We need a full-size humanoid robot that walks and jogs on two legs, for university gait labs and for the people who run robot races and road shows. It should stand about 1.70 m tall, so that people read it as a person, and weigh 30 kg, so that two people can lift it. With its arms hanging it must be under 550 mm wide to get through narrow doors. It has to lift a thigh to horizontal, fold a knee by at least 115 degrees and wave an arm overhead. Each hand holds up to 0.5 kg strapped to it; it needn't grip anything.

It works untethered, steered from a hand-held radio, on dry roads and in halls, with the dust that goes with that. I want six hours of walking on a charge. Budget 150 W average for that, on 48 V, because our customers' chargers are 48 V. Between runs it hangs from a hoist by two hooks, and the battery must come out while it hangs there. It'll often be switched on slumped in some odd pose, so it must know where every joint is at power-up. There has to be a stop on its back and another on the radio, and both must cut the drives without any help from the computer.

We'll build 50 a year. We're a precision machining shop, so no moulds or dies at that number, and two fitters will put the robots together with hand tools.

**Design reasoning**

**1. What a jogging step asks for**

I size the joints for 35 kg, because drives and battery are likely to push past 30 kg. That is 343 N standing. For a one-legged landing I take 900 N, about 2.6 times the weight. Hips 216 mm apart put each hip 108 mm from the middle, so one-legged standing asks 343 N x 0.108 m = 37 N m of hip roll, and the landing 97 N m. With 340 mm thighs and 360 mm shins, a knee bent by 40 degrees stands 120 mm off the line from hip to ankle. That makes 41 N m standing and 108 N m landing.

**2. Twenty axes, and none in the waist**

Each leg gets six axes, so the foot can be placed and turned freely. Each arm gets four, enough to swing and wave. Waist, neck, wrists and fingers are fixed: nothing in the brief needs them to move, and every axis adds mass.

**3. One drive family in three diameters**

Each axis has a flat module with an outer-rotor motor round a planetary reducer, one crossed-roller output bearing and its own driver board. The diameters are 112, 98 and 72 mm. Twenty separate drive designs would swamp two fitters; here five housings cover everything. The board reads the rotor directly, and the output through a quill in the hollow sun gear, so each axis knows its angle at power-up.

**4. Hip: the heaviest drive stays on the trunk**

The order is roll, yaw, pitch. With yaw first, the roll drive would turn with the leg. The roll drive is bolted behind the pelvis, and the leg hangs 84.5 mm in front of its output: 900 N x 0.0845 m = 76 N m of tilt. Its output bearing therefore has a 70 mm bore, against 50 mm at hip pitch. A milled 7075 bracket with two gussets carries the yaw drive.

At the pitch axis the thigh's two plates straddle a hollow hip block. The module's bearing holds one side and a 25 mm bore ball bearing the other.

**5. Knee: the motor moves up the thigh**

The hip pitch module gives 72 N m peak, short of the 108 N m needed. On the knee axis it would also sit 340 mm from the hip instead of 135 mm, with (340/135)² = 6.3 times the swing inertia. A push rod would let it move up, but over 130 degrees its lever falls to cos 65° = 42% at both ends.

Two opposed 4 mm ropes, from a 48 mm drum to a 96 mm pulley, keep a constant 2:1. The knee gets 48 N m rated and 144 N m peak. Rope pull is 72 N m / 0.024 m = 3 kN plus pretension, against 17 kN strength. The drum's far end has its own bearing, so this pull doesn't tilt the module. A threaded stud with 13 mm of travel takes up stretch, and an encoder on the knee itself sees past it. Urethane pads stop the shin just beyond its travel.

**6. Ankle: two calf motors share the work**

Motors at the ankle would load the fastest part of the leg. Both sit in the shin, 104 and 179 mm below the knee, and work the heel through 50 mm cranks and push rods. Moving together they pitch the foot; moving against each other they roll it. The rods meet the foot 56 mm behind the ankle, so push-off pulls on them. In the corner of the foot's travel the crank's lever shrinks to about 32 mm, and rod force reaches 34 N m / 0.032 m = 1.1 kN.

**7. Axis by axis: need against rated / peak**

- Hip roll: 37 standing, 97 landing; has 45 / 110 N m.
- Hip yaw: has 11 / 34 N m. At 216 mm, the peak accelerates the 8.1 kg free leg at 19 m/s².
- Hip pitch: has 24 / 72 N m, so a 900 N force may pass 80 mm from the axis. Holding the thigh level with the shin hanging needs at most 8.1 kg x 9.81 m/s² x 0.34 m = 27, just over the rated torque but well within the peak for a short lift.
- Knee: 41 standing, 108 landing; has 48 / 144 N m. The peak covers a landing up to about 55 degrees of bend.
- Knee bearings: with a landing on the sole's edge the one nearer the ropes takes about 3.5 kN, against 6.6 kN static.
- Ankle pitch: 343 N at the toe, 141 mm ahead, needs 48; has 30 / 75 N m.
- Ankle roll: 900 N at the sole's edge, 38 mm out, needs 34; has 22 / 54 N m.
- Ankle bearings: about 1.4 kN each, or 1.8 kN with the hip's full twist on top, against 2.2 kN static.
- Shoulder: a 2.4 kg arm held level, its centre no farther out than the elbow, and 0.5 kg at 593 mm need 9.2 N m. Pitch has 11 / 34, roll 13.5 / 34.
- Elbow and arm twist: the payload needs 1.6, and even half the arm's weight at the wrist would add only 2.9; each has 5 / 15 N m.

**8. Trunk, energy and stopping**

A 48 V, 19 Ah pack stands in the middle of the chest, between two side plates. Two beams under the floor bring the plates' load to the waist cheeks. Pack and retaining bar come out through a door in the back, below the two lifting eyes.

The stop button and the radio's relay are in series with the contactor's coil, so either cuts all drives. The computer has a separate fused supply and stays awake.

Cables run from drive to drive down each limb, with a free loop at each joint they cross. A leg draws an estimated 24 A RMS flat out, 6 A in each of four wires a pole. Below the knee two wires are enough.

**9. Making fifty a year**

- Module housings: 6061, turned with bearing seat, gear seat and spigot in one chucking, then milled.
- Shins, hip brackets, ankle crosses and foot plates: 7075, milled from block. Pockets have cutter-sized corners.
- Frame plates: laser-cut blanks, with bores and edge threads added afterwards.
- Shells: PA12, printed from powder with 1.8 mm walls and screw bosses printed in one with them. Thigh shells stand at a slant to fit the powder bed.
- Bought: motors, gear sets, bearings, ropes with spliced eyes, rod ends, battery, computer, cameras and radio.

**10. Building and servicing**

1. Build each module on the bench.
2. Screw pelvis, waist and chest frame together; hang roll drives, brackets and yaw drives.
3. Build the thighs with their drives and rope drums, and screw them to the hips. Yawing a hip out by 40 degrees lets a straight driver pass the other leg.
4. Bring in the lower legs, wind the ropes on, close the inner thigh plates, push in the knee shafts, and then tension the ropes.
5. Fit shoulder drives, electronics and battery; lay trunk and leg cables; close the shells.
6. Build the arms outward, then fit the head.

A module's rear cover comes off with four screws, once the silicone round its plug opening is cut.

**11. Check against the brief**

- Height: met, 1,694 mm standing straight.
- Mass: missed. Trunk and head 13.35 kg plus two legs and arms at 10.53 kg a side make 34.4 kg, with about 0.5 kg of wiring on top. That is 4.9 kg too much, and a smaller battery would cost the six hours: will you accept 35 kg, or 17.5 kg for each of two lifters?
- Width: met, 488 mm over the shoulder covers against 550, but only with the elbows bent by about 30 degrees. Arms hanging dead straight would bring the hands against the hip drives, so the controller must hold them in front.
- Thigh and knee: met, 100 and 130 degrees against 90 and 115. Overhead wave: met, 150 degrees at the shoulder, which puts the hand 0.2 m above the head.
- Payload: met on rated torque with the arm level.
- Six hours: to be tested. 900 Wh / 150 W = 6.0 h leaves no reserve, and the coils that hold the leg drives' relays open must share the 150 W; flat out I expect about 40 minutes. The walking draw has to be worked out first: if it isn't well under 150 W, the pack must grow.
- Jogging: to be tested. The ankle can't hold 900 N more than 83 mm ahead of its axis, and its two axes can't peak together. A gait within these limits and the knee's 540 degrees a second has yet to be worked out.
- Battery change on the hoist, radio steering without a tether, 48 V pack, angles at power-up, stop button: met by layout.
- Hanging by two hooks: met if they pull straight up, 343 N / (2 x 20 mm²) = 9 MPa in the M6 eyes and 343 N / (4 x 5 mm²) = 17 MPa in the M3 deck screws beside them.
- Your customers' chargers: open. The pack's 13 cells in series need 54.6 V at full charge, and the socket bears 5 A; do the chargers suit both?
- Radio stop: missed, as the computer has to help. Its receiver is powered from the computer's USB, so its relay must open when that power fails. Before release the receiver needs its own 5 V converter on the power board; the relay's opening is still to be tested.
- Dust: to be tested. Drives have lip seals and sealed plug openings, but the chest is vented and open below; it needs filters and a floor cover with sealed cable ways, which aren't in the model yet.
- Fifty a year without moulds or dies: met.
- Two fitters with hand tools: missed, as the press fits need a bench press. May they use one?

A weak spot I can't accept: there are no brakes, so a stop lets the legs fold and, off the hoist, the robot drops. Before release each leg drive needs a normally closed relay that shorts its motor's windings when power goes, so that the legs sink slowly; the braking torque has to be worked out and tested, and so has the relay's delay, as the drives' capacitors stay charged for a moment after a stop. The robot can still topple, so off the hoist people must keep clear, at a distance to be found by fall tests. The model doesn't yet have these relays or the receiver's 5 V converter.

Weak spots still open: I estimate up to 150 MPa in the hip bracket at a 710 N step, hence 190 MPa at 900 N, over and over when jogging. Its fatigue life must be calculated, and the gussets thickened if it falls short. So must the ropes' life on a drum only 12 times their thickness, with a larger drum and pulley as the way out; that and the bracket need testing too.

design.py (build123d, millimetres) builds the pieces and their assembly, and ends with product, the parts list, where each made piece names the folder of its shop programs. Its other words: bodies: what moves as one, the first standing still; joins: how the copies of a body hold; joints: a tree, each at 0 in the pose drawn; loops: pins that close a linkage; couples: gears, screws, belts and cables; cables: drawn only; order: each copy with the way it comes from, and how far; show: about six seconds of the product at work; yearly: how many are made in a year; spec: the ratings, loads, sizes and flows of such a product; drives: what moves each axis; tools: tool points with their payload; balances: it walks, flies, swims or balances; harnesses: wires and cables with their ends, holds and runs, cut to length; tolerances: datums, sizes and fits that matter, by piece. Part 1 of 5:

FILE: design.py
"""Slim running humanoid, 1.70 m tall: six axes in each leg, four in each arm, rope-driven knees. Waist, neck, wrists and fingers are fixed."""

import math
from bisect import bisect
from collections import defaultdict, namedtuple
from contextlib import contextmanager
from functools import cache
from itertools import accumulate

from build123d import *


# Forward is -y and the robot's left is +x. The trunk's origin lies midway between the hips.
# Limbs are given for the left side, each link about its own joint.
LEFT, RIGHT, BACK, FRONT, UP, DOWN = (1, 0, 0), (-1, 0, 0), (0, 1, 0), (0, -1, 0), (0, 0, 1), (0, 0, -1)
ORIGIN = (0, 0, 0)


def facing(origin, normal, up=UP):
    """The plane at origin that looks along normal, with its y along up."""
    return Plane(origin, x_dir=Vector(up).cross(Vector(normal)), z_dir=normal)


def top(z):
    return Plane.XY.offset(z)


def under(z):
    return facing((0, 0, z), DOWN, BACK)


def polar(radius, angle):
    return radius * math.cos(math.radians(angle)), radius * math.sin(math.radians(angle))


def bolt_circle(d, count, start=0):
    return [polar(d / 2, start + 360 * k / count) for k in range(count)]


def pairs(*spots):
    """Each spot and its mirror image."""
    return [(side * x, y) for x, y in spots for side in (1, -1)]


def symmetric(half):
    """A closed outline from its half at x >= 0."""
    return [*half, *((-p[0], *p[1:]) for p in reversed(half) if p[0])]


# ---------------------------------------------------------------- skeleton
HIP_X = 108  # roll and yaw axes, from the middle
HIP_DROP = 122  # roll axis to pitch axis
THIGH = 340  # pitch axis to knee
SHIN = 360
ANKLE_DROP = 14  # ankle pitch axis to roll axis
SOLE_DROP = 40  # ankle roll axis to the ground
SHOULDER_X, SHOULDER_Y, SHOULDER_Z = 198, -5, 503
UPPER_ARM = 268
FOREARM = 245
LEAN = 6
AXES = {  # least and greatest angle from standing straight, then the stride's right and left angle; within these the controller keeps the limbs off the chest and each other
    "hip roll": (-30, 40, 0, -4),
    "hip yaw": (-30, 40, 2, 0),
    "hip pitch": (-30, 100, 12, 32),
    "knee": (0, 130, 73, 41),
    "ankle pitch": (-30, 30, 11, 15),
    "ankle roll": (-15, 15, 0, 4),
    "shoulder pitch": (-60, 150, 0, -35),
    "shoulder roll": (-10, 110, 16, 12),
    "arm twist": (-90, 90, 41, 0),
    "elbow": (0, 120, 117, 104),
}

# ---------------------------------------------------------------- finishes, fits and threads
SILVER, BLACK, GLOSS, TINT = "#c9cbd0 paint", "#232426 plastic", "#141516 paint", "#3a4046 clear"
ANODISED, BARE, STEEL, ROPE = "#2b2b2e anodised aluminium", "aluminium", "stainless steel", "#c9b070 plastic"
PITCH = {2.5: 0.45, 3: 0.5, 4: 0.7, 5: 0.8, 6: 1.0}
CLEAR = {2.5: 2.9, 3: 3.4, 4: 4.5, 5: 5.5, 6: 6.6}
SUNK_HEAD = 2.24  # ISO 10642, times the thread
CAP_HEAD = {2.5: (4.5, 2), 3: (5.5, 2.5), 4: (7, 3), 5: (8.5, 4)}  # ISO 4762: head, key
BUTTON_HEAD = {3: (5.7, 2), 4: (7.6, 2.5), 5: (9.5, 3), 6: (10.5, 4)}  # ISO 7380: head, key
TAPPING_D, TAPPING_PILOT = 2.9, 2.3
SLIP, MILLED_SLIP = 0.04, 0.15  # off a pilot or pin
TIGHT, RACE_FIT = 0.04, 0.01  # on a pressed shaft, and on a bearing's journal
BOND, SWELL = 0.02, 0.03  # the gap of a bonded journal, and what a press inside a thin wall adds to its outside
LEAD_IN, EDGE_BREAK, SEALANT = 0.5, 0.3, 0.2
RACE_EDGE = (0.2,)  # chamfer on a bought ring
WALL = 1.8  # printed shells
SEAM, LINE = 0.6, (1, 0.6)  # the gap between shells; width and depth of a panel line
BOSS_D, BOSS_WELL, BOSS_FLOOR = 10, 6.5, 3  # a shell's screw boss


# ---------------------------------------------------------------- drive modules
Socket = namedtuple("Socket", "ways width height peg_back pegs")


class Module:
    """One size of drive module. Its axis is z, its mounting face z = 0, its output toward +z, its sockets toward +y.

    Each of its planetary stages, the output's first, is the sun's diameter, the width and the number of planets.
    A module made from a base has its own housing and gears, and shares the base's front, motor or rear pieces.
    """

    def __init__(self, name, base=None, shares=(), **sizes):
        self.name, self.sizes = name, (base.sizes if base else {}) | sizes
        vars(self).update(self.sizes)
        self.front, self.motor, self.rear = (base if group in shares else self for group in ("front", "motor", "rear"))
        self.ratio = round(math.prod(1 + self.ring_pitch / sun for sun, _, _ in self.stages))
        self.sun = self.stages[-1][0]
        self.gear_w = sum(width + STAGE_GAP for _, width, _ in self.stages) - STAGE_GAP
        self.bore, self.throat = self.d - 10, math.ceil(max(self.sun, SUN_SHANK) + 2)
        self.face = self.seat + 1.5  # the output stands clear of the plate that carries the module
        self.gear_z = -self.race_w - CARRIER_T - 0.5
        self.core_z = -self.race_w - self.neck
        self.coil_z = self.core_z - self.stack - COIL_HEAD
        self.rim_z = self.coil_z - 6  # rear end of the housing
        self.flute_z = -FLUTE_LIP if self.mount_pcd < self.bore else -self.plate
        self.board_z = self.rim_z - 7.5
        self.mount_spots = bolt_circle(self.mount_pcd, self.mount_n, self.mount_start)
        self.out_spots = bolt_circle(self.out_pcd, 6)
        self.dowel_spots, self.dowel_l = [(0, self.out_pcd / 2)], DOWEL_L if self.rim_screws else HUB_DOWEL_L
        self.key_spots = self.planet_spots(0)
        self.cover_spots = bolt_circle(self.d - 5, 4, 45)
        self.board_spots = pairs((self.bore / 2 - 5, 0), self.pad_screw)  # the second pair presses the power stage onto its pad
        leads = [(k * self.lead_pitch / 2, -math.sqrt((self.bore / 2 - 1.1) ** 2 - (k * self.lead_pitch / 2) ** 2)) for k in range(-2, 3)]
        self.lead_spots, self.sensor_spots = leads[::2], leads[1::2]  # the three phases, and the winding's thermistor between them
        self.socket_y = math.floor(2 * math.sqrt((self.d / 2 - 2.1) ** 2 - (self.socket_x + self.socket.width / 2 - 1.8) ** 2)) / 2  # the sockets' mouths
        self.bezel_y = self.socket_y - LATCH[1] - 1.5
        self.pad_y = 10 - self.bore / 2  # under the transistors

    def planet_spots(self, stage):
        sun, _, count = self.stages[stage]
        return bolt_circle((self.ring_pitch + sun) / 2, count, 30)


COIL_HEAD, AIR_GAP, LEAD_D, SENSOR_LEAD_D, END_FLOAT, STATOR_GAP = 2.5, 0.5, 1.4, 0.6, 0.3, 0.1
LOCK_PITCH, PILOT_H, SHIELD_T, COVER_WALL, COVER_BACK, BOARD_T, DOWEL_L, DOWEL_HOLE = 0.75, 2.5, 2, 1.5, 1.2, 1.6, 8, 6
SUN_SHANK, CARRIER_BOSS, CARRIER_T, STAGE_GAP, GEAR_FLOOR, PLANET_WEB = 6, 12, 3, 3.5, 1, 3
HUB_TOP, HUB_THREAD, HUB_DOWEL_L = 2.5, 7.5, 10  # the small sizes' carriers reach through the output bearing
FLANGE_RECESS = HUB_TOP + 0.1  # the small flange's floor stands clear of that hub, so that its rim clamps the bearing
THERMAL_PAD, PAD_GAP = (24, 8, 1.5), 1.1  # the pad is squeezed by a quarter
LOCK_SLOTS, LOCK_SLOT_W, FLUTE_LIP = 8, 5, 2
QUILL_D, QUILL_END, QUILL_MAGNET, CODE_RING, HUB_END = 1.5, 11.5, (5, 2.5), (30, 1), 12.1  # both ends count from the coils
CODE_TRACK = 11.2  # from the axis to the middle of the chip that reads the code ring
MINI_FIT, MINI_FIT_10 = Socket(6, 13.8, 11.8, 6.6, (-4.2, 4.2)), Socket(10, 22.2, 11.8, 6.6, (-8.4, 8.4))  # Molex 5569-06 and 5569-10, over their ramps
MICRO_FIT, LATCH = Socket(6, 13.2, 8.5, 4.6, (0,)), (6, 6.5)  # Molex 43045-0600; the room for a latch
BEARINGS = {  # bore, inner ring, outside, width
    "MR63": (3, 4.2, 6, 2.5), "684": (4, 5.6, 9, 4), "6801": (12, 14.9, 21, 5), "6805": (25, 28.8, 37, 7), "3805": (25, 28.8, 37, 10), "6900": (10, 13.8, 22, 6), "6903": (17, 21.2, 30, 7)}
RIM_SCREWS = bolt_circle(43, 3, 78) + bolt_circle(43, 3, 102)  # between the planets
LARGE = Module(  # hip pitch, knee: 9:1, with 14, 49 and 112 teeth of module 0.5
    "Large", d=112, length=64, bevel=5, seat=6, plate=6, spigot=74, lock=70, cover_screw=25,
    race_in=50, race_out=66, race_w=8, seal=(55, 63, 5), neck=5, stator_in=66, stator_out=89, stack=16, slots=36, magnet=2,
    ring=60, ring_pitch=56, stages=[(7, 14, 3)], floor_z=-29, sun_bearing="684", planet_pin=6,
    out_pcd=34, out_m=5, pilot=20, dowel=3, hollow=22, hollow_z=5.5, rim_screws=RIM_SCREWS,
    mount_pcd=92, mount_n=8, mount_start=22.5, mount_m=4, mount_screw=12,
    socket=MINI_FIT_10, socket_x=17.2, window=61, lead_pitch=13, pad_screw=(28, -37), rated=24, peak=72, speed=720)
MEDIUM = Module(  # hip yaw, shoulder pitch
    "Medium", d=98, length=66, bevel=2, seat=6, plate=6, spigot=73, lock=69, cover_screw=30,
    race_in=50, race_out=66, race_w=8, seal=(55, 63, 5), neck=8, stator_in=57, stator_out=75, stack=14, slots=36, magnet=2,
    ring=52, ring_pitch=45, stages=[(9, 9, 3)], floor_z=-29, sun_bearing="684", planet_pin=5,
    out_pcd=40, out_m=4, pilot=32, dowel=3, hollow=18, hollow_z=0, rim_screws=RIM_SCREWS,
    mount_pcd=83, mount_n=6, mount_start=0, mount_m=4, mount_screw=12,
    socket=MINI_FIT_10, socket_x=12.2, window=52, lead_pitch=13, pad_screw=(27.5, -25.5), rated=11, peak=34, speed=720)
SMALL = Module(  # arm twist, elbow: 8:1, with 15, 45 and 105 teeth of module 0.3
    "Small", d=72, length=50, bevel=2, seat=4, plate=5, spigot=49, lock=45, cover_screw=25,
    race_in=30, race_out=41, race_w=5, seal=(34, 39, 3), neck=5, stator_in=38, stator_out=52, stack=10, slots=24, magnet=1,
    ring=35, ring_pitch=31.5, stages=[(4.5, 9, 3)], floor_z=-20.5, sun_bearing="MR63", planet_pin=3.5,
    out_pcd=22, out_m=3, pilot=14, dowel=2.5, rim_screws=[],
    mount_pcd=58, mount_n=6, mount_start=0, mount_m=3, mount_screw=8,
    socket=MICRO_FIT, socket_x=7.25, window=31, lead_pitch=9, pad_screw=(22.5, -15), rated=5, peak=15, speed=720)
ROLL = Module(  # hip roll: two stages, 12:1, and a bearing wide enough for the overhung leg
    "Roll", LARGE, ("motor", "rear"), length=67, seat=8, plate=13, spigot=93, lock=89,
    race_in=70, race_out=86, seal=(75, 83, 5), neck=8, ring_pitch=54, stages=[(27, 9, 6), (18, 4, 3)], floor_z=-31, planet_pin=5,
    hollow=25, hollow_z=7.5, rim_screws=bolt_circle(63, 12, 15), mount_pcd=104, mount_n=12, mount_start=0, mount_screw=16, rated=45, peak=110, speed=480)
LONG = Module(  # ankle, shoulder roll: a longer motor and two stages, 16:1, all of module 0.5
    "Long", SMALL, ("front", "rear"), length=54, stack=14, ring_pitch=30, stages=[(10, 9, 5), (10, 4, 4)], floor_z=-25.5, planet_pin=4, out_m=4, rated=13.5, peak=34, speed=480)
SIZES = (LARGE, MEDIUM, SMALL)
MODULES = (*SIZES, ROLL, LONG)
BAND, COVER_BANDS = (2, 0.4), (-58, -48)  # width and depth of a turned band, and where the medium cover has them
ROLL_RECESS = (44, 68, 7)  # lightens the roll module's flange: inside, outside, depth
MEDIUM_RECESS = (28, 1.5)  # and the medium module's, inside its pilot: diameter and floor
PACK_AMPS, LEG_AMPS = 40, 24  # RMS over a stride when running flat out
KNEE_SPEED = 540  # degrees a second, with the motor at 1,620 rpm; all speeds are the controller's limits
SOCKET_TURN = {"hip roll": -45, "hip yaw": -60, "hip pitch": 112.5, "knee": 157.5, "shoulder pitch": -150, "shoulder roll": -60, "elbow": 60}  # how each module is clocked on its link

# ---------------------------------------------------------------- pelvis and waist
ROLL_Y, PELVIS_H = 94, 118  # mounting face of the roll modules, and the height of their plate
PELVIS_Y = ROLL_Y - ROLL.seat
ROLL_SEAT = facing((HIP_X, ROLL_Y, 0), FRONT)
CHEEK_X, CHEEK_T, CHEEK_WEB = 38, 8, 1.3  # middle, thickness and web of the waist's side plates
WAIST_FRONT, WAIST_BACK, WAIST_LOW, FLOOR_Z = -80, 45, 52, 228
BEAM_Y, BEAM_T, BEAM_H, BEAM_SCREW_X = (-29, 42), 6, 17, (95, 105)  # the two cross beams under the chest floor
BEAM_OUTLINE = symmetric([(110, 0, 0), (110, -10, 3), (CHEEK_X + 14, -BEAM_H, 40)])
CHEEK_OUTLINE = [(-31, -14, 20), (48, -14, 20), (68, -48, 6), (PELVIS_Y, -48, 2), (PELVIS_Y, 56, 2), (WAIST_BACK, 76, 20), (WAIST_BACK, FLOOR_Z, 2), (WAIST_FRONT, FLOOR_Z, 2), (WAIST_FRONT, WAIST_LOW - 4, 8), (-45, 15, 20)]
CHEEK_POCKETS = [[(-27, -8), (68, -8), (68, 56), (36, 71), (-68, 71), (-72, 49), (-39, 19)], [(-68, 76), (33, 76), (33, 139), (-68, 139)], [(-68, 148), (33, 148), (33, 213), (-6, 213), (BEAM_Y[0], 202), (-52, 213), (-68, 213)]]
PELVIS_SCREW_Z = (-40, -24, 32, 48)
FLOOR_SCREW_Y = (-60, -18, 24)
APRON_SCREW_Z, APRON_SLOTS = (92, 135, 200), [(112, 54), (200, 40)]
RADIO_SCREW_Z = (132, 204)
RADIO = (86, 38, 60)
HUB_Z, HUB, HUB_SCREWS = 66, (66, 14, 22), pairs((28, 66))
IMU_Z, IMU, IMU_SCREWS = 160, (36, 14, 30), pairs((13, 160))
SHEET = 3

# ---------------------------------------------------------------- hip
ROLL_OUT_Y = ROLL_Y - ROLL.face
ROLL_WALL, GUSSET_X, GUSSET_T, SHELF_STEP = 10, 42, 5, 4
GUSSET_L = ROLL_OUT_Y - ROLL_WALL  # the gussets run from the wall to the yaw axis, on both sides of the module
GUSSET_TIP, GUSSET_LAND, GUSSET_Y, GUSSET_ROOT = 55, 0.5, 64, 8  # half span and height at their tips, length of their slope, thickness at the wall
YAW_Z = -24  # mounting face of the yaw module
YAW_SEAT = facing((0, 0, YAW_Z), DOWN, RIGHT)
YAW_OUT = facing((0, 0, YAW_Z - MEDIUM.face), DOWN, RIGHT)
YAW_HUB_D, YAW_HUB_T, YAW_HUB_WEB, YAW_HUB_BORE = 92, 12, 5, 50
HIP_TOP = HIP_DROP + YAW_Z - MEDIUM.face - YAW_HUB_T  # top of the hip block, over the pitch axis
HIP_EARS, HIP_EAR_T, HIP_EAR_SPAN = pairs((18, 29), (18, -29)), 6, 69
HIP_DRUM_D, HIP_NECK, HIP_WALL, HIP_FLOOR, HIP_CAP_D, HIP_CAP_T = 93, 50, 2.2, 6, 90, 3
HIP_BAND_D, HIP_BAND_W, HIP_HUB_D, HIP_WEB = 94.5, 12, 46, 4
HIP_COVER, HIP_COVER_Z, HIP_COVER_SCREWS = (38, 20), 59, pairs((14, 5.5), (14, -5.5))
HIP_CAP_SCREWS = bolt_circle(81, 4, 45)

# ---------------------------------------------------------------- thigh and knee
THIGH_GAP, THIGH_T = 48, LARGE.seat  # between the two plates
THIGH_SEAT = facing((THIGH_GAP / 2 + THIGH_T, 0, 0), RIGHT)
HIP_HALF = THIGH_GAP / 2 + THIGH_T - LARGE.face
KNEE_DRIVE = 135  # below the pitch axis
THIGH_POSTS, POST_D = pairs((36, -KNEE_DRIVE / 2)), 11
WEB_SCREW_Z, WEB_DOWEL_Z, WEB_DOWEL, WEB_T = (-205, -240, -274), (-198, -282), (4, 12), 10
THIGH_WAIST = [(44, 0, 0), (44, -KNEE_DRIVE, 0), (24, -262, 100), (21, -THIGH - 21, 20)]
THIGH_INNER = [(20, 25, 20), (45, -KNEE_DRIVE / 2, 30), *THIGH_WAIST[2:]]
THIGH_WINDOWS = [[(23, -47), (29, -84)], [(33, -96), (31, -115)], [(26.5, -155), (22.5, -191)]]
THIGH_SHELL_SCREWS, THIGH_OUTER_SCREWS = pairs((18, -225)), pairs((17, -255))
THIGH_INNER_SCREWS = pairs((12, -250), (20, -90))  # the lower pair stands outside the upper ankle crank's sweep
ROPE_D, DRUM_D, PULLEY_D, ROPE_LAND = 4, 48, 96, 3  # on the rope's middle, and how far the lands stand over it
ROPE_X = (7.5, 14.5)  # planes of the straightening and the bending rope
DRUM_L, DRUM_CHEEK, STUD_THREAD, TAKE_UP = 23, 4, 34, 16
EYE_POST, SPLICE_D, HORN_R, EYE_POCKET = 10, 5, 5, 7  # each rope ends in two spliced eyes: their posts, the splice, the horn that it bends over, the depth of the drum's pockets
PULLEY_POST, PULLEY_HORN, KEEPER, FORK_PIN = (0, 33), 66.5, (15, 1), 13  # the pulley's post, the angle of its horns, its washer; the height of the stud's pin
PULLEY_TURN, HORN_RUNOUT = -60, 0.1  # how the pulley is clocked on the shin, and how far a horn runs out past the turned face
EYE_REACH, DEAD_TURN, JAM_NUT_T = 14, 1.75, 3  # an eye's length from its post; how far beside the eye the drum's dead turn lies; ISO 4035 M6
PULLEY_X, PULLEY_W, PULLEY_WEB, PULLEY_SCREWS = 3, 16, 4, bolt_circle(58, 6)
KNEE_HUB_D, KNEE_HUB_W, KNEE_PLATE_X, KNEE_SHAFT_D, KNEE_CAP_T = 44, 46, -9, 25, 4
KNEE_STOP_R, KNEE_PAD = 46, (11, 10, 3)  # the middle of the stop pads from the knee, and their size
KNEE_STOP, KNEE_OVERRUN = 131, 2  # the bend at which the shin meets its pad, and the further bend that the pad allows
ENCODER_SCREWS = pairs((14, 33))
OUTER_PLATE_TIE, INNER_PLATE_TIE = (0, -226), (0, -36)

# ---------------------------------------------------------------- shin, ankle and foot
ANKLE_DRIVES = (104, 179)  # below the knee; the upper one clears the bending rope at full bend
SHIN_HALF, STRUT_HALF, STRUT_WEB = 26, 14, 2.5
UPPER_SEAT = facing((SMALL.seat - SHIN_HALF, 0, -ANKLE_DRIVES[0]), RIGHT, FRONT)
LOWER_SEAT = facing((SHIN_HALF - SMALL.seat, 0, -ANKLE_DRIVES[1]), LEFT, FRONT)
CALF_FRONT, CALF_BACK, CUP_WALL = -42, 41, 2  # the chords before and behind the ankle modules, and the wall of the cup round each
STOP_FACE = [(y, (y * math.cos(math.radians(KNEE_STOP)) - WEB_T / 2 - KNEE_PAD[2]) / math.sin(math.radians(KNEE_STOP)), r) for y, r in ((CALF_BACK, 3), (20, 4.5))]  # lies flat on the rear pad
KNEE_HEAD = [(-10, 50, 4), (-36, 36, 20), (-41, 0, 30), (-33, -70, 0), (-28, -215, 0), (23.5, -228, 0), (CALF_BACK, -188, 40), *STOP_FACE, (34, -15, 20), (34, 14, 25), (14, 34, 25), (-9, 34, 7)]
LUG_Z, LUG_T = -76, 10  # the tensioner's lug
SHIN_TIE = (-27, -61)
STRUT_SIDE = [(-37.2, -189.5, 0), (-19, -254, 120), (-16, -SHIN - 14, 14), (16, -SHIN - 14, 14), (17, -249, 100), (36.6, -191.5, 0)]
STRUT_FRONT = [(SHIN_HALF, -184, 0), (SHIN_HALF, -221, 30), (STRUT_HALF, -254, 60), (STRUT_HALF, -288, 80), (SHIN_HALF, -332, 30), (SHIN_HALF, -SHIN - 20, 0)]
SHIN_SPINE = [(-36, -41, 4), (-36, LUG_Z + LUG_T, 5), (-55, LUG_Z + LUG_T, 1), (-55, LUG_Z, 0), (-36, LUG_Z, 4.5), (CALF_FRONT, -98, 20), (CALF_FRONT, -180, 40), (-30, -213, 0),
              (0, -213, 0), (0, -65.3, 0), (-8, -65.3, 8), (-18, -52, 10)]
STRUT_POCKET = [(-28.5, -209), (-15, -256), (-13, -326), (12.8, -326), (13.6, -250), (27.5, -209), (8, -219), (-8, -219)]
CALF_POCKETS, CALF_POCKET_D = [*pairs((29, -sum(ANKLE_DRIVES) / 2)), (28, -65)], 16
CRANK, CRANK_T, ROD_X, ROD_D, ROD_THREAD = 50, 7, 41, 6, 10
HEEL, HEEL_Z, HEEL_BLOCK = 56, ANKLE_DROP + 4, 11  # the heel bar's axis from the roll axis, and half its block
BALL_D, BALL_T, CONE_T, ROD_END_L = 11.1, 8, 2.5, 27  # ISO 12240-4 K M5 rod end; a cone washer on each side lets it tilt 18 degrees
BALL_W = BALL_T + 2 * CONE_T
CROSS_HALF, CROSS_R, SHIM_T, ANKLE_PIN_D, FORK_DEPTH = 18, 14, 1, 10, 29
FORK_HALF = CROSS_HALF + SHIM_T + SLIP
FOOT_T, SOLE_T, HEEL_BAR_D, FOOT_LUG_W = 4, 6, 16, 22
FOOT_Z = SOLE_T - SOLE_DROP  # underside of the foot plate
FOOT_OUTLINE = symmetric([(25, HEEL + HEEL_BLOCK, 13), (25, -15, 80), (39, -86, 70), (32, -141, 24)])
TOE_ROWS = [(31, -27, 27, -35, 35, 3), (58, -32, 32, -33, 33, 3), (88, -37, 37, -27, 27, 3), (110, -35, 35, -22, 22, 3), (140, -32, 32, -19, 19, 3)]
TOE_SCREWS = pairs((15, -42), (25, -95))
KEEL_T, KEEL_H, KEEL_END = 8, 21, -122  # under the toe cap

# ---------------------------------------------------------------- chest frame
FRAME_T, SIDE_X, DECK_Z = MEDIUM.seat, 117, 555
FRAME_FRONT, BRACE_Y, FRAME_BACK = -30, -56, 54
FLOOR_TOP = FLOOR_Z + FRAME_T
FRAME_HALF = SIDE_X + FRAME_T / 2
SHOULDER_SEAT = facing((SIDE_X - FRAME_T / 2, SHOULDER_Y, SHOULDER_Z), LEFT)
SIDE_OUTLINE = [(FRAME_FRONT, FLOOR_TOP, 1), (FRAME_BACK, FLOOR_TOP, 1), (FRAME_BACK, DECK_Z - 16, 4), (FRAME_BACK - 16, DECK_Z, 4), (BRACE_Y + 16, DECK_Z, 4), (BRACE_Y, DECK_Z - 28, 4), (BRACE_Y, 450, 4), (FRAME_FRONT, 432, 10)]
SIDE_WINDOWS = [[(-19, 246), (45, 246), (45, 269), (-19, 269)], [(-19, 315), (43, 315), (43, 372), (-19, 372)], [(-1, 379), (43, 379), (43, 452), (-1, 452)]]
FLOOR_WINDOWS = [symmetric([(30, -74), (30, -34)]), symmetric([(30, -24), (30, 44)]), *([(s * x, y) for x, y in ((47, -69), (87, -41), (87, -21), (108, -21), (108, 35), (87, 35), (76, 44), (47, 44))] for s in (1, -1))]
BEAM_SCREWS = pairs(*((x, y) for x in BEAM_SCREW_X for y in BEAM_Y))
BULKHEAD_WINDOWS = [symmetric([(37, 300), (37, 416)]), *([(s * x, z) for x, z in window] for s in (1, -1) for window in (
    [(7, 263), (110, 263), (110, 335), (54, 335), (54, 305), (7, 275)], [(54, 379), (110, 379), (110, 416), (54, 416)], [(54, 342), (79, 342), (79, 372), (54, 372)]))]
SIDE_SCREW_Y, DECK_SCREW_Y = (-18, 12, 42), (-30, 8, 28)
BULKHEAD_SCREW_Z, BRACE_SCREW_Z, TRAY_SCREW_Z, BAR_SCREW_Z = (258, 325, 418), (497, 518), (446, 526), (335, 355)
BATTERY, BATTERY_SCREWS = (170, FRAME_BACK - FRAME_FRONT - 1, 185), pairs((50, sum(BAR_SCREW_Z) / 2))
COMPUTER_Z, COMPUTER, COMPUTER_SCREWS = 362, (116, 44, 104), pairs((45, 322), (45, 402))
CAMERA, CAMERA_SCREWS, LENSES = (90, 25, 25), pairs((22.5, 0)), [(-30, 10), (-9, 7), (20, 10), (32, 7)]
CHEST_CAMERA = (0, -96, 483)  # middle of its back
FAN_AT, FAN, FAN_T, FAN_SCREWS = (10, 292), 40, 10, pairs((16, 16), (16, -16))
POWER_Z, POWER_BOARD, POWER_SCREWS, SPACER_H = 484, (150, 84), pairs((70, 37), (70, -37)), 6
POWER_SEAT = facing((0, FRAME_BACK + SHEET + SPACER_H, POWER_Z), BACK)
FUSE_PEGS = [(-49.2, -16.65), (49.2, -13.35)]  # of the two ATO holders
LIMB_SOCKETS = {"left leg": MINI_FIT_10, "right leg": MINI_FIT_10, "left arm": MINI_FIT, "right arm": MINI_FIT}
POWER_PORTS = {  # reference, the middle of the socket's mouth on the board, and the way it looks
    "battery": ("J1", (-14, -42), 270), "left leg": ("J2", (-75, -15), 180), "right leg": ("J3", (75, -15), 0), "left arm": ("J4", (-75, 15), 180), "right arm": ("J5", (75, 15), 0),
    "buses": ("J6", (-54, -42), 270), "computer": ("J7", (-39, -42), 270), "fan": ("J8", (-29, -42), 270), "stop button": ("J9", (20, -42), 270), "radio stop": ("J10", (34, -42), 270),
}
EYES = pairs((SIDE_X, -11))
NECK_Y, NECK_D, NECK_BORE, NECK_SCREWS = -15, 46, 32, bolt_circle(39, 4, 45)
PANEL_POST, PANEL_PLATE, PANEL_POSTS, PANEL_HOLE = 40, (158, 36), pairs((22, 12), (22, -12)), 16.3  # 16 mm panel holes
PANEL_FACE = facing((0, FRAME_BACK + 2 * SHEET + PANEL_POST, sum(BAR_SCREW_Z) / 2), BACK)
PANEL = {"Stop button": 0, "Power switch": -66, "Charge socket": 66}
DOOR_HALF, DOOR_TOP, DOOR_SCREWS, DOOR_SILL_SCREWS = 94, 536, pairs((86, sum(BAR_SCREW_Z) / 2), (86, 524)), pairs((70, FLOOR_Z + FRAME_T / 2))
DOOR_EAR = (FRAME_HALF + 7, BAR_SCREW_Z[0] - 13, BAR_SCREW_Z[1] + 13)  # reach, lower and upper edge of the door's ears, which cover the battery bar's ends
SHOULDER_TIE = (-10, 444)
UNIT_THREAD, MOUNT_H, SADDLE_FLOOR, STRAP = 7, 4, 1.5, (4.8, 1.2)

# ---------------------------------------------------------------- shells
CHEST_FACETS = [  # three points on each face of the left half
    [(0, -130, 476), (70, -130, 476), (0, -114, 248)],  # breast
    [(0, -130, 480), (70, -130, 480), (0, -99, 532)],  # upper breast
    [(0, -99, 532), (70, -99, 532), (0, -48, 571)],  # collar
    [(70, -130, 478), (147, -78, 506), (77, -99, 532)],  # collar bone
    [(77, -99, 532), (150, -56, 545), (77, -48, 571)],  # shoulder front
    [(70, -130, 476), (147, -78, 506), (57, -114, 248)],  # flank
    [(152, -50, 500), (152, 50, 500), (149, 0, 250)],  # side
    [(0, -40, 571), (0, 40, 571), (80, 0, 571)],  # top
    [(95, -40, 571), (95, 40, 571), (152, 0, 562)],  # shoulder top
    [(0, -114, 246), (70, -114, 246), (0, -88, 222)],  # belly
    [(149, -40, 248), (149, 40, 248), (126, 0, 222)],  # lower side
    [(0, -40, 222), (0, 40, 222), (80, 0, 222)],  # bottom
    [(0, 100, 300), (70, 100, 300), (0, 100, 500)],  # back
    [(105, 100, 300), (105, 100, 500), (152, 55, 500)],  # back flank
    [(0, 100, 530), (70, 100, 530), (0, 48, 571)],  # nape
    [(0, 100, 300), (70, 100, 300), (0, 66, 222)],  # small of the back
]
CHEST_PANELS = [  # the place among the facets, the corners (x, z) and the depth
    (5, [(146, 460), (86, 408), (74, 278), (60, 244), (60, 190), (190, 190), (190, 430)], 4),  # flank
    (2, symmetric([(58, 537), (80, 590)]), 2.5),  # collar
]
CHEST_LINES = [[(72, 478.5), (136, 502)], [(132, 451), (83, 410), (71, 279), (57, 245)]]  # panel lines along the collar bone and the flank
CHEST_HEM = [(55, 236, 10), (104, 226, 10), (126, 248, 6), (160, 254, 0), (160, 200, 0)]
CHEST_MIDDLE, CHEST_EDGE, CHEST_SEAM_Y = (0, 0, 400), 7, -37
BRACE_SHELL_SCREWS = pairs((101, 510))
FRONT_SHELL_Z, LOOP_GUARD_Y = (461, 479), -80
BULKHEAD_SHELL_SCREWS = [*pairs((88, 371), (86, 344), (58, 256)), (0, 290)]
BACK_SHELL_Z = (285, 420)
PAD_X, PAD_PROUD, PAD_MOUTH = 139, 3, 104
PAD_OUTLINE = [(-50, 585, 0), (-86, 506, 20), (-76, 458, 8), (-46, 441, 8), (-40, 361, 5), (22, 361, 5), (28, 441, 8), (60, 458, 8), (64, 512, 40), (26, 585, 0)]
PAD_SCREWS = [(-9, 380), (-9, 425)]
VENT_AT, VENT_PITCH, VENT_COUNT, VENT_D = (0, 305), 11, (5, 9), 4.5
THIGH_FACETS = [  # three points on each face of the outer half
    [(0, -72, -60), (0, -53, -320), (30, -65, -60)],  # front, beside the ridge
    [(36, -64, -60), (24, -47, -320), (54, -40, -60)],  # front corner
    [(58, -30, -30), (58, 30, -30), (37, 0, -340)],  # side
    [(58, -30, -10), (58, 30, -10), (50, 0, 62)],  # side, over the hip
    [(36, 68, -60), (26, 60, -250), (54, 48, -60)],  # rear corner
    [(0, 68, 0), (30, 68, 0), (0, 68, -150)],  # back
    [(0, 68, -175), (30, 68, -175), (0, 57, -260)],  # hamstring
    [(0, -72, -24), (30, -72, -24), (0, -58, 32)],
    [(0, -60, 26), (30, -60, 26), (0, -25, 61)],
    [(0, -30, 61), (30, -30, 61), (0, 30, 61)],  # top
    [(0, 68, 14), (30, 68, 14), (0, 26, 61)],
    [(0, -30, -360), (30, -30, -360), (0, 30, -360)],  # past the knee
]
THIGH_MIDDLE, THIGH_EDGE, THIGH_SEAM_Y, THIGH_REAR_END = (0, 0, -120), 8, 6, -263
PRINT_LEAN = 25  # a thigh shell is longer than the powder bed is deep, and stands in it at this slant
HIP_MOUTH, HIP_MOUTH_REAR = [(36, 90, 0), (36, -74, 8), (0, -86, 20)], [(36, 90, 0), (36, 20, 8)]
HIP_RIM = (5, 1.2)  # width and height
HIP_RIB = (90, 4.5, -120)  # behind the rim: width over both sides, thickness and lower end
THIGH_PORTS = [(-1, (3, -2), (30, 40)), (1, (8, -KNEE_DRIVE / 2), (28, 30)), (1, (14, -201), (28, 30))]  # side, middle and size of the cables' ways
CABLE_WINDOW, ENCODER_WAYS = (36, 16), pairs((17, -203))  # in the outer plate
CRANK_BACK, CRANK_UP = polar(ANKLE_DRIVES[0], KNEE_STOP + KNEE_OVERRUN - 90)  # the upper ankle crank's axis from the knee, with the shin hard on its pad
CRANK_NOTCH = (CRANK_BACK, CRANK_UP - THIGH)
CRANK_NOTCH_D, CRANK_RELIEF_D = 122, 2 * (CRANK + 9)  # round its rod end in the rear shell, and round its tip in the inner plate
CHORD_NOTCH, CHORD_NOTCH_SIZE = (-12, -236), (40, 30)  # middle and size of the notch in the rear shell's hem
KNEE_MOUTH = [(-80, -298, 0), (-44, -304, 8), (-18, -336, 8), (10, -326, 10), (26, -268, 30), (80, -209, 0), (80, -400, 0), (-80, -400, 0)]

# rows of a lofted body: height, then x from and to, y from and to, and how full the section is
HEAD_Z = 622
NECK_ROWS = [(545, -88, 88, -80, 60, 2.3), (570, -78, 78, -74, 52, 2.3), (585, -58, 58, -69, 40, 2.3), (602, -49, 49, -67, 34, 2.3), (HEAD_Z, -44, 44, -68, 34, 2.3)]
HEAD_ROWS = [(HEAD_Z, -44, 44, -86, 35, 2.6), (634, -52, 52, -92, 41, 2.6), (660, -62, 62, -94, 50, 2.6), (700, -71, 71, -95, 60, 2.6), (730, -74, 74, -95, 65, 2.6), (818, -75, 75, -93, 67, 2.5)]
HEAD_CROWN = (68, 20)  # height of the dome, and how far back its top lies
HELMET_LINE = [(-130, 631, 0), (-68, 633, 22), (-48, 675, 80), (-28, 745, 50), (25, 780, 80), (100, 790, 0), (100, 850, 0), (-130, 850, 0)]
HELMET_SEAM = 12  # the slope of the line that runs back from the brow
HEAD_CAP_LINE = [(4, 680, 12), (18, 756, 12), (100, 762, 0), (100, 672, 0)]
BROW_Z, BROW_Y, BROW, BROW_GLASS, GLASS_T = 744, -116, (106, 40), (98, 32), 2
HEAD_CAMERA_Y = BROW_Y + GLASS_T + 3 + CAMERA[1]
SCREEN_Z, VISOR, DISPLAY, DISPLAY_Y = 690, (84, 54), (76, 8, 50), -66
MAST_Y, MAST_T, HEAD_CAP_Y, HEAD_FOOT_T = -46, 4, 50, 4
HELMET_SCREWS, HEAD_CAP_SCREWS = pairs((48, 712)), pairs((24, 720))

# ---------------------------------------------------------------- arm
YOKE_REACH, YOKE_PAD_T, YOKE_HALF = 47.5, 7, 26  # from a module's axis to the flange that carries it
YOKE_OFFSET, YOKE_TIE = YOKE_HALF - SMALL.seat, 9
YOKE_PAD = facing((0, YOKE_REACH, -YOKE_OFFSET), FRONT, DOWN)
SHOULDER_SPACER = SHOULDER_X - YOKE_REACH - SHOULDER_SEAT.origin.X - MEDIUM.face
ARM_ROLL_SEAT = facing((0, -YOKE_OFFSET, 0), FRONT, RIGHT)
ELBOW_SEAT = facing((-YOKE_OFFSET, 0, 0), RIGHT)
ARM_OUT = YOKE_OFFSET + SMALL.face  # output faces of the roll and elbow modules, from the arm's middle
TWIST_Z = -102
TWIST_SEAT = under(TWIST_Z)
HANGER_Y, HANGER_T, HANGER_W, HANGER_WELL, HANGER_RIB, HANGER_HOLE = -42.5, 6, 33, 8, 4, (0, -26)
ARM_TUBE_L = UPPER_ARM - YOKE_REACH + TWIST_Z - SMALL.face
ARM_TUBE_D, ARM_TUBE_FLOOR, ARM_COLLAR_D, ARM_COLLAR, ARM_FLANGE = 33, 6, 48, 3, 14.5
ARM_SCREW_Z = (-150, -210)
DELTOID_ROWS = [(-113, -40, 41, -46, 41, 2.5), (-80, -41, 44, -50, 46, 2.5), (-40, -42, 46, -54, 52, 2.6), (-15, -42, 46, -55, 53, 2.8), (44, -41, 45, -54, 52, 3)]
DELTOID_CROWN, DELTOID_CHEEK = (42, 0), {-1: 30, 1: 33.5}  # the front and the rear cheek, from the seam
DELTOID_SLOT = [(-1, -40, 6), (1, -22, 24)]  # side, lower end and corner radius
DELTOID_WINDOW = [(15, -48, 6), (15, -130, 0)]
DELTOID_SCREWS, DELTOID_TIES = [*pairs((13, 13), (13, -13)), (0, -76)], pairs((27, -47))
BICEPS_ROWS, BICEPS_NOTCH = [(-232, -36, 36, -36, 36, 2.3), (-180, -39, 39, -38, 38, 2.3), (-116, -42, 42, -40, 40, 2.3)], (58, 40)
FOREARM_ROWS = [(-192, -22, 22, -21, 21, 3), (-140, -24, 24, -24, 24, 3.5), (-100, -28, 28, -27, 27, 4), (-70, -29, 29, -26, 29, 4), (-42, -29, 29, -16, 29, 4)]
FOREARM_SEAMS = (-104, -128)
FOREARM_SCREWS, FOREARM_LINK_T = pairs((8, -56), (8, -88)), 6
CUFF_Z, CUFF, CUFF_RING = -138, (54, 56, 46), (22, 29, 1.5)
WRIST_KNUCKLES = [(-212, 28, 54), (-226, 26, 42)]  # height, diameter, width
WRIST_PEG, WRIST_SCREWS, WRIST_SCREW_X = (14, 22, 26), [(0, -7), (0, -18)], 11
PALM_ROWS = [(-122, -9, 13, -43, 43, 4), (-90, -15, 15, -45, 43, 3.5), (-55, -18, 17, -40, 35, 3), (-25, -18, 18, -26, 25, 2.6), (0, -18, 18, -22, 22, 2.4)]
FINGER_R = (10, 9.5, 9, 8)
OPEN_FINGERS = [  # knuckle to tip: index to little finger, then the thumb
    [(2, -33, -116), (0, -37, -150), (-5, -39, -174), (-12, -40, -194)],
    [(2, -11, -117), (0, -14, -153), (-5, -16, -178), (-12, -17, -198)],
    [(2, 11, -116), (0, 10, -150), (-5, 9, -173), (-12, 8, -193)],
    [(2, 33, -114), (0, 33, -142), (-4, 32, -163), (-10, 31, -182)],
    [(-4, -24, -48), (-6, -50, -88), (-9, -62, -120), (-13, -68, -146)],
]
FIST_ROWS = [(-104, -4, 22, -42, 42, 4), (-80, -10, 22, -43, 42, 3.5), (-50, -17, 20, -38, 35, 3), (-25, -18, 18, -26, 25, 2.6), (0, -18, 18, -22, 22, 2.4)]
FIST_FINGERS = [*([(9, y, -101), (-28, y, -110), (-38, y, -86), (-22, y, -73)] for y in (-32, -11, 10, 31)), [(-6, -22, -30), (-26, -42, -46), (-40, -52, -70), (-42, -53, -94)]]


# ================================================================ features
def outline(corners, radius=0):
    """A face inside corners (x, y) or (x, y, radius)."""
    points, turns = [Vector(*c[:2]) for c in corners], []
    for k, (corner, p) in enumerate(zip(corners, points)):
        r = corner[2] if len(corner) > 2 else radius
        a, b = (points[k - 1] - p).normalized(), (points[(k + 1) % len(points)] - p).normalized()
        half = math.radians(a.get_angle(b)) / 2
        turns.append((p + a * (r / math.tan(half)), p + (a + b).normalized() * (r / math.sin(half) - r), p + b * (r / math.tan(half))) if r else (p,))
    edges = []
    for before, turn in zip(turns[-1:] + turns, turns):
        edges += [Edge.make_line(before[-1], turn[0]), *([Edge.make_three_point_arc(*turn)] if len(turn) > 1 else [])]
    face = Face(Wire(edges))
    return face if face.normal_at().Z > 0 else -face


def chamfered(profile):
    """A lathe profile (radius, z) with a chamfer at each corner given as (radius, z, size)."""
    points = []
    for k, (r, z, *size) in enumerate(profile):
        for r1, z1, *_ in (profile[k - 1], profile[(k + 1) % len(profile)]) if size else ():
            part = size[0] / math.hypot(r1 - r, z1 - z)
            points.append((r + (r1 - r) * part, z + (z1 - z) * part))
        if not size:
            points.append((r, z))
    return points


def turned(profile, mode=Mode.ADD):
    """Revolves a lathe profile about z."""
    revolve(Plane.XZ * outline(chamfered(profile)), Axis.Z, mode=mode)


def ring_profile(bore, d, z0, z1, edge=(), mouth=()):
    return [(bore / 2, z0, *mouth), (d / 2, z0, *edge), (d / 2, z1, *edge), (bore / 2, z1, *mouth)]


def posts(plane, spots, d, height, mode=Mode.ADD):
    """Round posts that stand on a plane."""
    with Locations(*(plane.location * Pos(*spot) for spot in spots)):
        Cylinder(d / 2, height, align=(Align.CENTER, Align.CENTER, Align.MIN), mode=mode)


def drilled(plane, spots, d, depth):
    posts(plane.offset(-depth), spots, d, depth, Mode.SUBTRACT)


def tapped(plane, spots, m, depth):
    """Blind threads, with the tap drill running on past them."""
    drilled(plane, spots, m - PITCH[m], depth + 3 * PITCH[m])
    drilled(plane, spots, m, depth)


def countersunk(plane, spots, m, depth):
    drilled(plane, spots, CLEAR[m], depth)
    with Locations(*(plane.location * Pos(*spot) for spot in spots)):
        Cone(m / 2, SUNK_HEAD * m / 2, (SUNK_HEAD - 1) * m / 2, align=(Align.CENTER, Align.CENTER, Align.MAX), mode=Mode.SUBTRACT)


def module_seat(m, plane, turn=0):
    """Spigot bore and screw holes in the plate that lies on a module's mounting face."""
    drilled(plane.offset(m.seat), [(0, 0)], m.spigot, m.seat)
    countersunk(plane.offset(m.seat), bolt_circle(m.mount_pcd, m.mount_n, m.mount_start + turn), m.mount_m, m.seat)


def output_seat(m, plane, thickness, blind=False):
    """Pilot bore, dowel hole and screw holes in the link that lies on a module's output flange."""
    drilled(plane.offset(thickness), [(0, 0)], m.pilot, thickness)
    depth = DOWEL_HOLE if blind else thickness
    drilled(plane.offset(depth), m.dowel_spots, m.dowel + 0.1, depth)
    drilled(plane.offset(thickness), m.out_spots, CLEAR[m.out_m], thickness)


def shell_bosses(plane, spots, skin, reach=110):
    """Screw bosses from a face of the frame out to a shell's skin, each with a well for the head."""
    add([Solid.make_cylinder(BOSS_D / 2, reach, Plane(plane.location * Pos(*spot))) & skin for spot in spots])
    posts(plane, spots, CLEAR[3], BOSS_FLOOR, Mode.SUBTRACT)
    posts(plane.offset(BOSS_FLOOR), spots, BOSS_WELL, reach, Mode.SUBTRACT)


def seam_line(plane, core, size=(400, 400)):
    """A panel line where a plane cuts the skin, as deep as the core lies."""
    add(plane.location * Solid.make_box(*size, LINE[0], Plane((-size[0] / 2, -size[1] / 2, -LINE[0] / 2))) - core, mode=Mode.SUBTRACT)


def section(z, x0, x1, y0, y1, n):
    """A closed curve at height z; n = 2 is an ellipse, 4 nearly a rounded square."""
    def full(v):
        return math.copysign(abs(v) ** (2 / n), v)

    fine = [Vector((x0 + x1 + (x1 - x0) * full(math.sin(k * math.pi / 200))) / 2, (y0 + y1 + (y1 - y0) * full(math.cos(k * math.pi / 200))) / 2, z) for k in range(401)]
    run = [0, *accumulate((b - a).length for a, b in zip(fine, fine[1:]))]
    spots = [(bisect(run, s) - 1, s) for s in (run[-1] * k / 20 for k in range(20))]
    points = [fine[i] + (fine[i + 1] - fine[i]) * ((s - run[i]) / (run[i + 1] - run[i])) for i, s in spots]
    return Wire([Edge.make_spline(points, periodic=True, parameters=list(range(21)))])


def closed_end(row, depth, lean=0):
    """Rows that close an end in a dome of that depth, whose top leans so far toward +y."""
    z, x0, x1, y0, y1, n = row
    x, y, rows = (x0 + x1) / 2, (y0 + y1) / 2, []
    for f in (0.12, 0.2, 0.3, 0.4, 0.5, 0.6, 0.7, 0.8, 0.87, 0.93, 0.97, 0.99, 1):
        middle = y + lean * (1 - f * f)
        rows.append((z + depth * (1 - math.sqrt(1 - f * f)), x + (x0 - x) * f, x + (x1 - x) * f, middle + (y0 - y) * f, middle + (y1 - y) * f, n))
    return rows


def even(rows, count):
    """Rows at even steps, on curves that pass through the given ones and never overshoot them."""
    steps = [math.hypot(b[0] - a[0], max(abs(v - u) for u, v in zip(a[1:5], b[1:5]))) for a, b in zip(rows, rows[1:])]
    rates = [[(v - u) / h for u, v in zip(a, b)] for a, b, h in zip(rows, rows[1:], steps)]
    slopes = [rates[0], *([2 * p * q / (p + q) if p * q > 0 else 0 for p, q in zip(a, b)] for a, b in zip(rates, rates[1:])), rates[-1]]
    out = []
    for i in range(count):
        s, k = i * sum(steps) / (count - 1), 0
        while k < len(steps) - 1 and s > steps[k]:
            s, k = s - steps[k], k + 1
        t, h = s / steps[k], steps[k]
        out.append([(1 + 2 * t) * (1 - t) ** 2 * a + t * (1 - t) ** 2 * h * p + t * t * (3 - 2 * t) * b + t * t * (t - 1) * h * q for a, b, p, q in zip(rows[k], rows[k + 1], slopes[k], slopes[k + 1])])
    return out


def sculpted(rows, wall=0, start=None, end=None, at=Plane.XY):
    """A smooth body lofted along z through rows. With wall, the room inside it, which runs out of an end that isn't closed."""
    if wall:
        near = [(rows[max(k - 1, 0)], rows[min(k + 1, len(rows) - 1)]) for k in range(len(rows))]
        rows = [(r[0], *(r[i] + wall * math.hypot(1, (b[i] - a[i]) / (b[0] - a[0])) * (1 if i % 2 else -1) for i in range(1, 5)), r[5]) for r, (a, b) in zip(rows, near)]
    for way, how in ((1, start), (-1, end)):
        first, *rest = rows[::way]
        first = (first[0] + way * (wall if how else -bool(wall)), *first[1:])
        rows = ((closed_end(first, way * (how[0] - wall), *how[1:]) if how else [first]) + rest)[::way]
    return Solid.make_loft([at * section(*row) for row in even(rows, 24 if start or end else 12)])


def facet(points, middle):
    """The plane through three points, looking away from middle."""
    a, b, c = map(Vector, points)
    normal = (b - a).cross(c - a).normalized()
    return Plane(a, z_dir=normal if normal.dot(a - Vector(middle)) > 0 else -normal)


def faceted(facets, middle, edge, inset):
    """A body inside facets and their mirror images, its edges rounded, its skin moved in by inset."""
    with BuildPart(mode=Mode.PRIVATE) as core:
        with Locations(middle):
            Box(900, 900, 900)
        for points in facets:
            for side in (1, -1):
                plane = facet([(side * x, y, z) for x, y, z in points], middle)
                if side > 0 or abs(plane.z_dir.X) > 1e-6:
                    split(bisect_by=plane.offset(-edge), keep=Keep.BOTTOM)
        offset(amount=edge - inset, kind=Kind.ARC)
    return core.part


def largest(part):
    """Drops the offcuts that a trimming cut leaves."""
    add(part.solids().sort_by(SortBy.VOLUME)[-1], mode=Mode.REPLACE)


def mirrored(part):
    with BuildPart() as other:
        mirror(part, about=Plane.YZ)
    return other.part


# ================================================================ drive modules
def housing_profile(m):
    gear_end, spigot = m.gear_z - m.gear_w, (m.spigot - SLIP) / 2
    return [(m.throat / 2, m.rim_z), (m.d / 2, m.rim_z), (m.d / 2, 0, LEAD_IN), (spigot, 0), (spigot, m.seat, LEAD_IN),
            (m.lock / 2, m.seat), (m.lock / 2, -0.5), (m.race_out / 2, -0.5, 0.3), (m.race_out / 2, -m.race_w), (m.race_out / 2 - 2, -m.race_w),
            (m.race_out / 2 - 2, m.gear_z), (m.ring / 2, m.gear_z, 0.3), (m.ring / 2, gear_end), (m.ring / 2 - 1, gear_end), (m.ring / 2 - 1, m.floor_z), (m.throat / 2, m.floor_z)]


def housing(m):
    """Front plate, outer wall, and the sleeve that has the stator outside and the ring gear inside; its floor keeps the grease from the motor."""
    with BuildPart() as part:
        turned(housing_profile(m))
        seat, end = (m.stator_in - STATOR_GAP) / 2, m.floor_z - GEAR_FLOOR
        turned([(0, m.rim_z), (m.bore / 2, m.rim_z), (m.bore / 2, m.core_z), (seat, m.core_z), (seat, end, EDGE_BREAK), (0, end)], Mode.SUBTRACT)
        for floor, sleeve in ((-m.plate, m.race_out + 5), (m.core_z + 3, m.stator_in + 2)):
            turned(ring_profile(sleeve, m.bore, m.core_z, floor), Mode.SUBTRACT)
        with BuildSketch(top(m.rim_z)):  # flutes between the four screw ribs
            for k in range(4):
                margin = math.degrees(18 / m.d)
                SlotArc(Edge.make_circle(m.bore / 2 + 7, start_angle=90 * k + 45 + margin, end_angle=90 * k + 135 - margin), 11)
        extrude(amount=m.flute_z - m.rim_z, mode=Mode.SUBTRACT)
        if m.mount_pcd < m.bore:
            drilled(top(0), m.mount_spots, m.mount_m, m.plate)
        else:
            tapped(top(0), m.mount_spots, m.mount_m, m.mount_screw - m.seat + 1.2)
        tapped(under(m.rim_z), m.cover_spots, 2.5, 8)
    return part.part

def lock_ring_profile(m):
    return [(m.seal[1] / 2, 0, 0.2), (m.lock / 2, 0, LEAD_IN), (m.lock / 2, m.seat, LEAD_IN), (m.seal[1] / 2, m.seat)]


def lock_ring(m):
    """Screws into the housing, clamps the output bearing's outer ring and carries the seal. A castellated socket turns it by its slots."""
    with BuildPart() as part:
        turned(lock_ring_profile(m))
        with BuildSketch(top(m.seat)):
            with PolarLocations(m.lock / 2, LOCK_SLOTS):
                Rectangle(10, LOCK_SLOT_W)
        extrude(amount=-m.seal[2] / 2, mode=Mode.SUBTRACT)
    return part.part


def flange_profile(m):
    journal, pilot, track, back = (m.race_in + RACE_FIT) / 2, (m.pilot - SLIP) / 2, m.seal[0] / 2, 0.2 - m.race_w
    if m.rim_screws:
        rear = [(0, m.hollow_z), (m.hollow / 2, m.hollow_z), (m.hollow / 2, back), (journal, back, LEAD_IN), (journal, 0)]
    else:
        rear = [(0, FLANGE_RECESS), (m.race_in / 2, FLANGE_RECESS), (m.race_in / 2, 0)]
    return [*rear, (track, 0), (track, m.face, 1), (pilot, m.face), (pilot, m.face + PILOT_H, LEAD_IN), (0, m.face + PILOT_H)]


def output_flange(m):
    """The planet carrier is keyed to it, and screwed at the rim against the bearing's inner ring."""
    with BuildPart() as part:
        turned(flange_profile(m))
        tapped(under(-m.race_w), m.rim_screws, 3, 8)
        drilled(under(-m.race_w), m.key_spots, m.planet_pin, 6)
        drilled(top(m.face), m.out_spots, m.out_m, m.face + m.race_w)
        drilled(top(m.face), m.dowel_spots, m.dowel, DOWEL_HOLE)
    return part.part


def hub_profile(m):
    z, end, spigot, rim = m.coil_z - 1, m.coil_z - HUB_END, m.stator_out / 2 + AIR_GAP + m.magnet - SLIP / 2, m.bore / 2 - 2.5
    journal = (BEARINGS["6801"][0] - BOND - SWELL) / 2
    return [(SUN_SHANK / 2, z), (spigot, z, 0.3), (spigot, z - 1.5), (rim, z - 1.5), (rim, z - 2.5), (journal + 1.2, z - 2.5),
            (journal + 1.2, z - 3.5), (journal, z - 3.5), (journal, end, 0.2), (SUN_SHANK / 2, end)]


def rotor_hub(m):
    """Joins the magnet ring to the sun."""
    with BuildPart() as part:
        turned(hub_profile(m))
        drilled(top(m.coil_z), bolt_circle(round(0.63 * m.stator_out), 6), round(m.stator_out / 4), 5)
    return part.part


def end_shield(m):
    """Carries the rotor's rear bearing, and the driver board on four posts and a heat land."""
    _, _, seat, width = BEARINGS["6801"]
    back, width = m.rim_z - SHIELD_T, width + END_FLOAT  # the bearing finds its own depth before it is bonded
    with BuildPart() as part:
        posts(top(back), [(0, 0)], m.d, SHIELD_T)
        with BuildSketch(top(m.rim_z)):
            Circle((m.bore - MILLED_SLIP) / 2)
            Circle(m.bore / 2 - 2, mode=Mode.SUBTRACT)
        extrude(amount=1.5)
        posts(under(m.rim_z + 1.5), [(0, 0)], seat + 4, width + 1)
        with BuildSketch(under(back)):
            with Locations((0, m.pad_y)):
                RectangleRounded(*THERMAL_PAD[:2], 2)
        extrude(amount=back - m.board_z - PAD_GAP)
        posts(under(back), m.board_spots, 6, back - m.board_z)
        with BuildSketch(top(back)):  # notch for the motor's leads
            spread = math.degrees(2 * m.lead_pitch / (m.bore - 2)) + 1
            SlotArc(Edge.make_circle(m.bore / 2 - 1.1, start_angle=270 - spread, end_angle=270 + spread), 5)
        extrude(amount=SHIELD_T + 1.5, mode=Mode.SUBTRACT)
        drilled(top(m.rim_z), [polar(round(0.3 * m.bore) + 1, angle) for angle in (34, 90, 146)], round(0.3 * m.bore) - 7, SHIELD_T)
        drilled(top(m.rim_z + 1.5), [(0, 0)], seat, width)
        drilled(top(m.rim_z + 1.5), [(0, 0)], seat - 3, width + 1)
        drilled(top(m.rim_z), m.board_spots, 2.5, m.rim_z - m.board_z)
        drilled(top(m.rim_z), m.cover_spots, CLEAR[2.5], SHIELD_T)
    return part.part


def cover_profile(m):
    return [(0, -m.length), (m.d / 2, -m.length, m.bevel), (m.d / 2, m.rim_z - SHIELD_T), (0, m.rim_z - SHIELD_T)]


def cover_room(m, gap):
    """The round room in a cover, less its four screw bosses."""
    with BuildSketch(mode=Mode.PRIVATE) as room:
        Circle(m.d / 2 - COVER_WALL - gap)
        with Locations(*m.cover_spots):
            Circle(4 + gap, mode=Mode.SUBTRACT)
        fillet([v for v in room.vertices() if min(math.dist((v.X, v.Y), spot) for spot in m.cover_spots) < 6 and math.hypot(v.X, v.Y) > m.d / 2 - COVER_WALL - gap - 0.01], 3.5)
    return room.sketch


def cover(m):
    mouth = m.rim_z - SHIELD_T
    with BuildPart() as part:
        turned(cover_profile(m))
        extrude(top(mouth) * cover_room(m, 0), amount=m.bevel + 0.6 - m.length - mouth, mode=Mode.SUBTRACT)
        drilled(top(mouth), [(0, 0)], m.d - 14, mouth + m.length - COVER_BACK)
        with BuildSketch(top(mouth)):  # window for the plugs and their latches
            with Locations((0, m.d / 2)):
                Rectangle(m.window, 40)
        extrude(amount=COVER_BACK - m.length - mouth, mode=Mode.SUBTRACT)
        with BuildSketch(top(-m.length)):  # scallops for the screw heads
            with PolarLocations(m.d / 2, 4, 45):
                SlotCenterToCenter(5, 5.4)
        extrude(amount=m.length + m.rim_z + 6.5 - m.cover_screw, mode=Mode.SUBTRACT)
        drilled(top(mouth), m.cover_spots, CLEAR[2.5], m.length)
    return part.part


def plug_bezel(m):
    """Closes the cover's window round the sockets and over the board's rim; it is bedded in silicone sealant."""
    back, deck, mouth, half = COVER_BACK - m.length + SEALANT, m.board_z - BOARD_T, m.rim_z - SHIELD_T - SEALANT, m.window / 2 - SEALANT
    with BuildPart() as part:
        turned(cover_profile(m))
        with BuildSketch(top(back)):
            add(outline(symmetric([(half, m.bezel_y), (half, m.d)])))
        extrude(amount=mouth - back, mode=Mode.INTERSECT)
        posts(top(deck), [(0, 0)], m.d - 4 + SEALANT, mouth - deck, Mode.SUBTRACT)
        ways = [(x, *way) for x in (m.socket_x, -m.socket_x) for way in ((m.socket.width, m.socket.height, 0), (LATCH[0], deck - back, m.socket_y - LATCH[1]))]
        for x, width, height, y in ways + [(0, 9, 4.5, 0)] * (m is LARGE):  # the last is for the joint encoder's socket
            with Locations((x, y, deck)):
                Box(width + 2 * SEALANT, m.d, height + SEALANT, align=(Align.CENTER, Align.MIN, Align.MAX), mode=Mode.SUBTRACT)
    return part.part


def driver_board(m):
    with BuildPart() as part:
        extrude(cover_room(m, 0.6), amount=BOARD_T)
        drilled(top(BOARD_T), m.board_spots, 2.7, BOARD_T)
        drilled(top(BOARD_T), m.lead_spots, LEAD_D + 0.2, BOARD_T)
        drilled(top(BOARD_T), m.sensor_spots, SENSOR_LEAD_D + 0.2, BOARD_T)
        drilled(top(BOARD_T), pairs(*((m.socket_x + x, m.socket_y - m.socket.peg_back) for x in m.socket.pegs)), 3, BOARD_T)  # the sockets' pegs
    return part.part


def stator(m):
    """Bought: laminated core, coils with a thermistor, and five stiff sleeved leads that pass round the rotor to the board."""
    bore, tip = m.stator_in / 2, m.stator_out / 2
    with BuildPart() as part:
        with BuildSketch(top(m.core_z)):
            Circle(tip)
            Circle(bore, mode=Mode.SUBTRACT)
            with PolarLocations(tip, m.slots, 180 / m.slots):
                Rectangle(3, 1.5, mode=Mode.SUBTRACT)
        extrude(amount=-m.stack)
        with BuildSketch(top(m.coil_z)):
            with PolarLocations((bore + tip + 0.6) / 2, m.slots):
                Rectangle(tip - bore - 2.6, round(5.4 * bore / m.slots, 1))
        extrude(amount=m.stack + 2 * COIL_HEAD)
        with BuildSketch(top(m.core_z + 0.8)):
            for x, y in m.lead_spots + m.sensor_spots:
                with Locations(Rot(0, 0, math.degrees(math.atan2(y, x))) * Pos(m.bore / 2 - 0.3, 0)):
                    Rectangle(m.bore / 2 - tip + 3, 2.5, align=(Align.MAX, Align.CENTER))
        extrude(amount=1)
        for spots, d in ((m.lead_spots, LEAD_D), (m.sensor_spots, SENSOR_LEAD_D)):
            posts(top(m.board_z - 3), spots, d, m.core_z - m.board_z + 4)
    return part.part


def motor_rotor(m):
    """Bought: an iron ring with seven magnets to every six slots."""
    face, poles = m.stator_out / 2 + AIR_GAP, m.slots * 7 // 6
    with BuildPart() as part:
        turned(ring_profile(2 * (face + m.magnet), m.bore - 5, m.coil_z - 2.5, m.core_z))
        with BuildSketch(top(m.core_z)):
            with PolarLocations(face, poles):
                Rectangle(m.magnet + 0.1, round(5 * face / poles, 1), align=(Align.MIN, Align.CENTER))
        extrude(amount=-m.stack)
    return part.part


def lip_seal(shaft, bore, width):
    """Bought: a rubber shaft seal round a steel ring; its lip is drawn into the shaft."""
    lip, rim = shaft / 2 - 0.1, bore / 2 + 0.04
    with BuildPart() as part:
        turned([(rim - 0.8, 0), (rim, 0), (rim, width, 0.3), (lip + 0.6, width), (lip, 0.8), (lip + 0.7, 0.6), (lip + 1.1, width - 0.9), (rim - 0.8, width - 0.9)])
    return part.part


def plain_ring(*sizes):
    """Bought: a bearing's ring, a magnet, a ring gear, a shim or a spacer."""
    with BuildPart() as part:
        turned(ring_profile(*sizes))
    return part.part
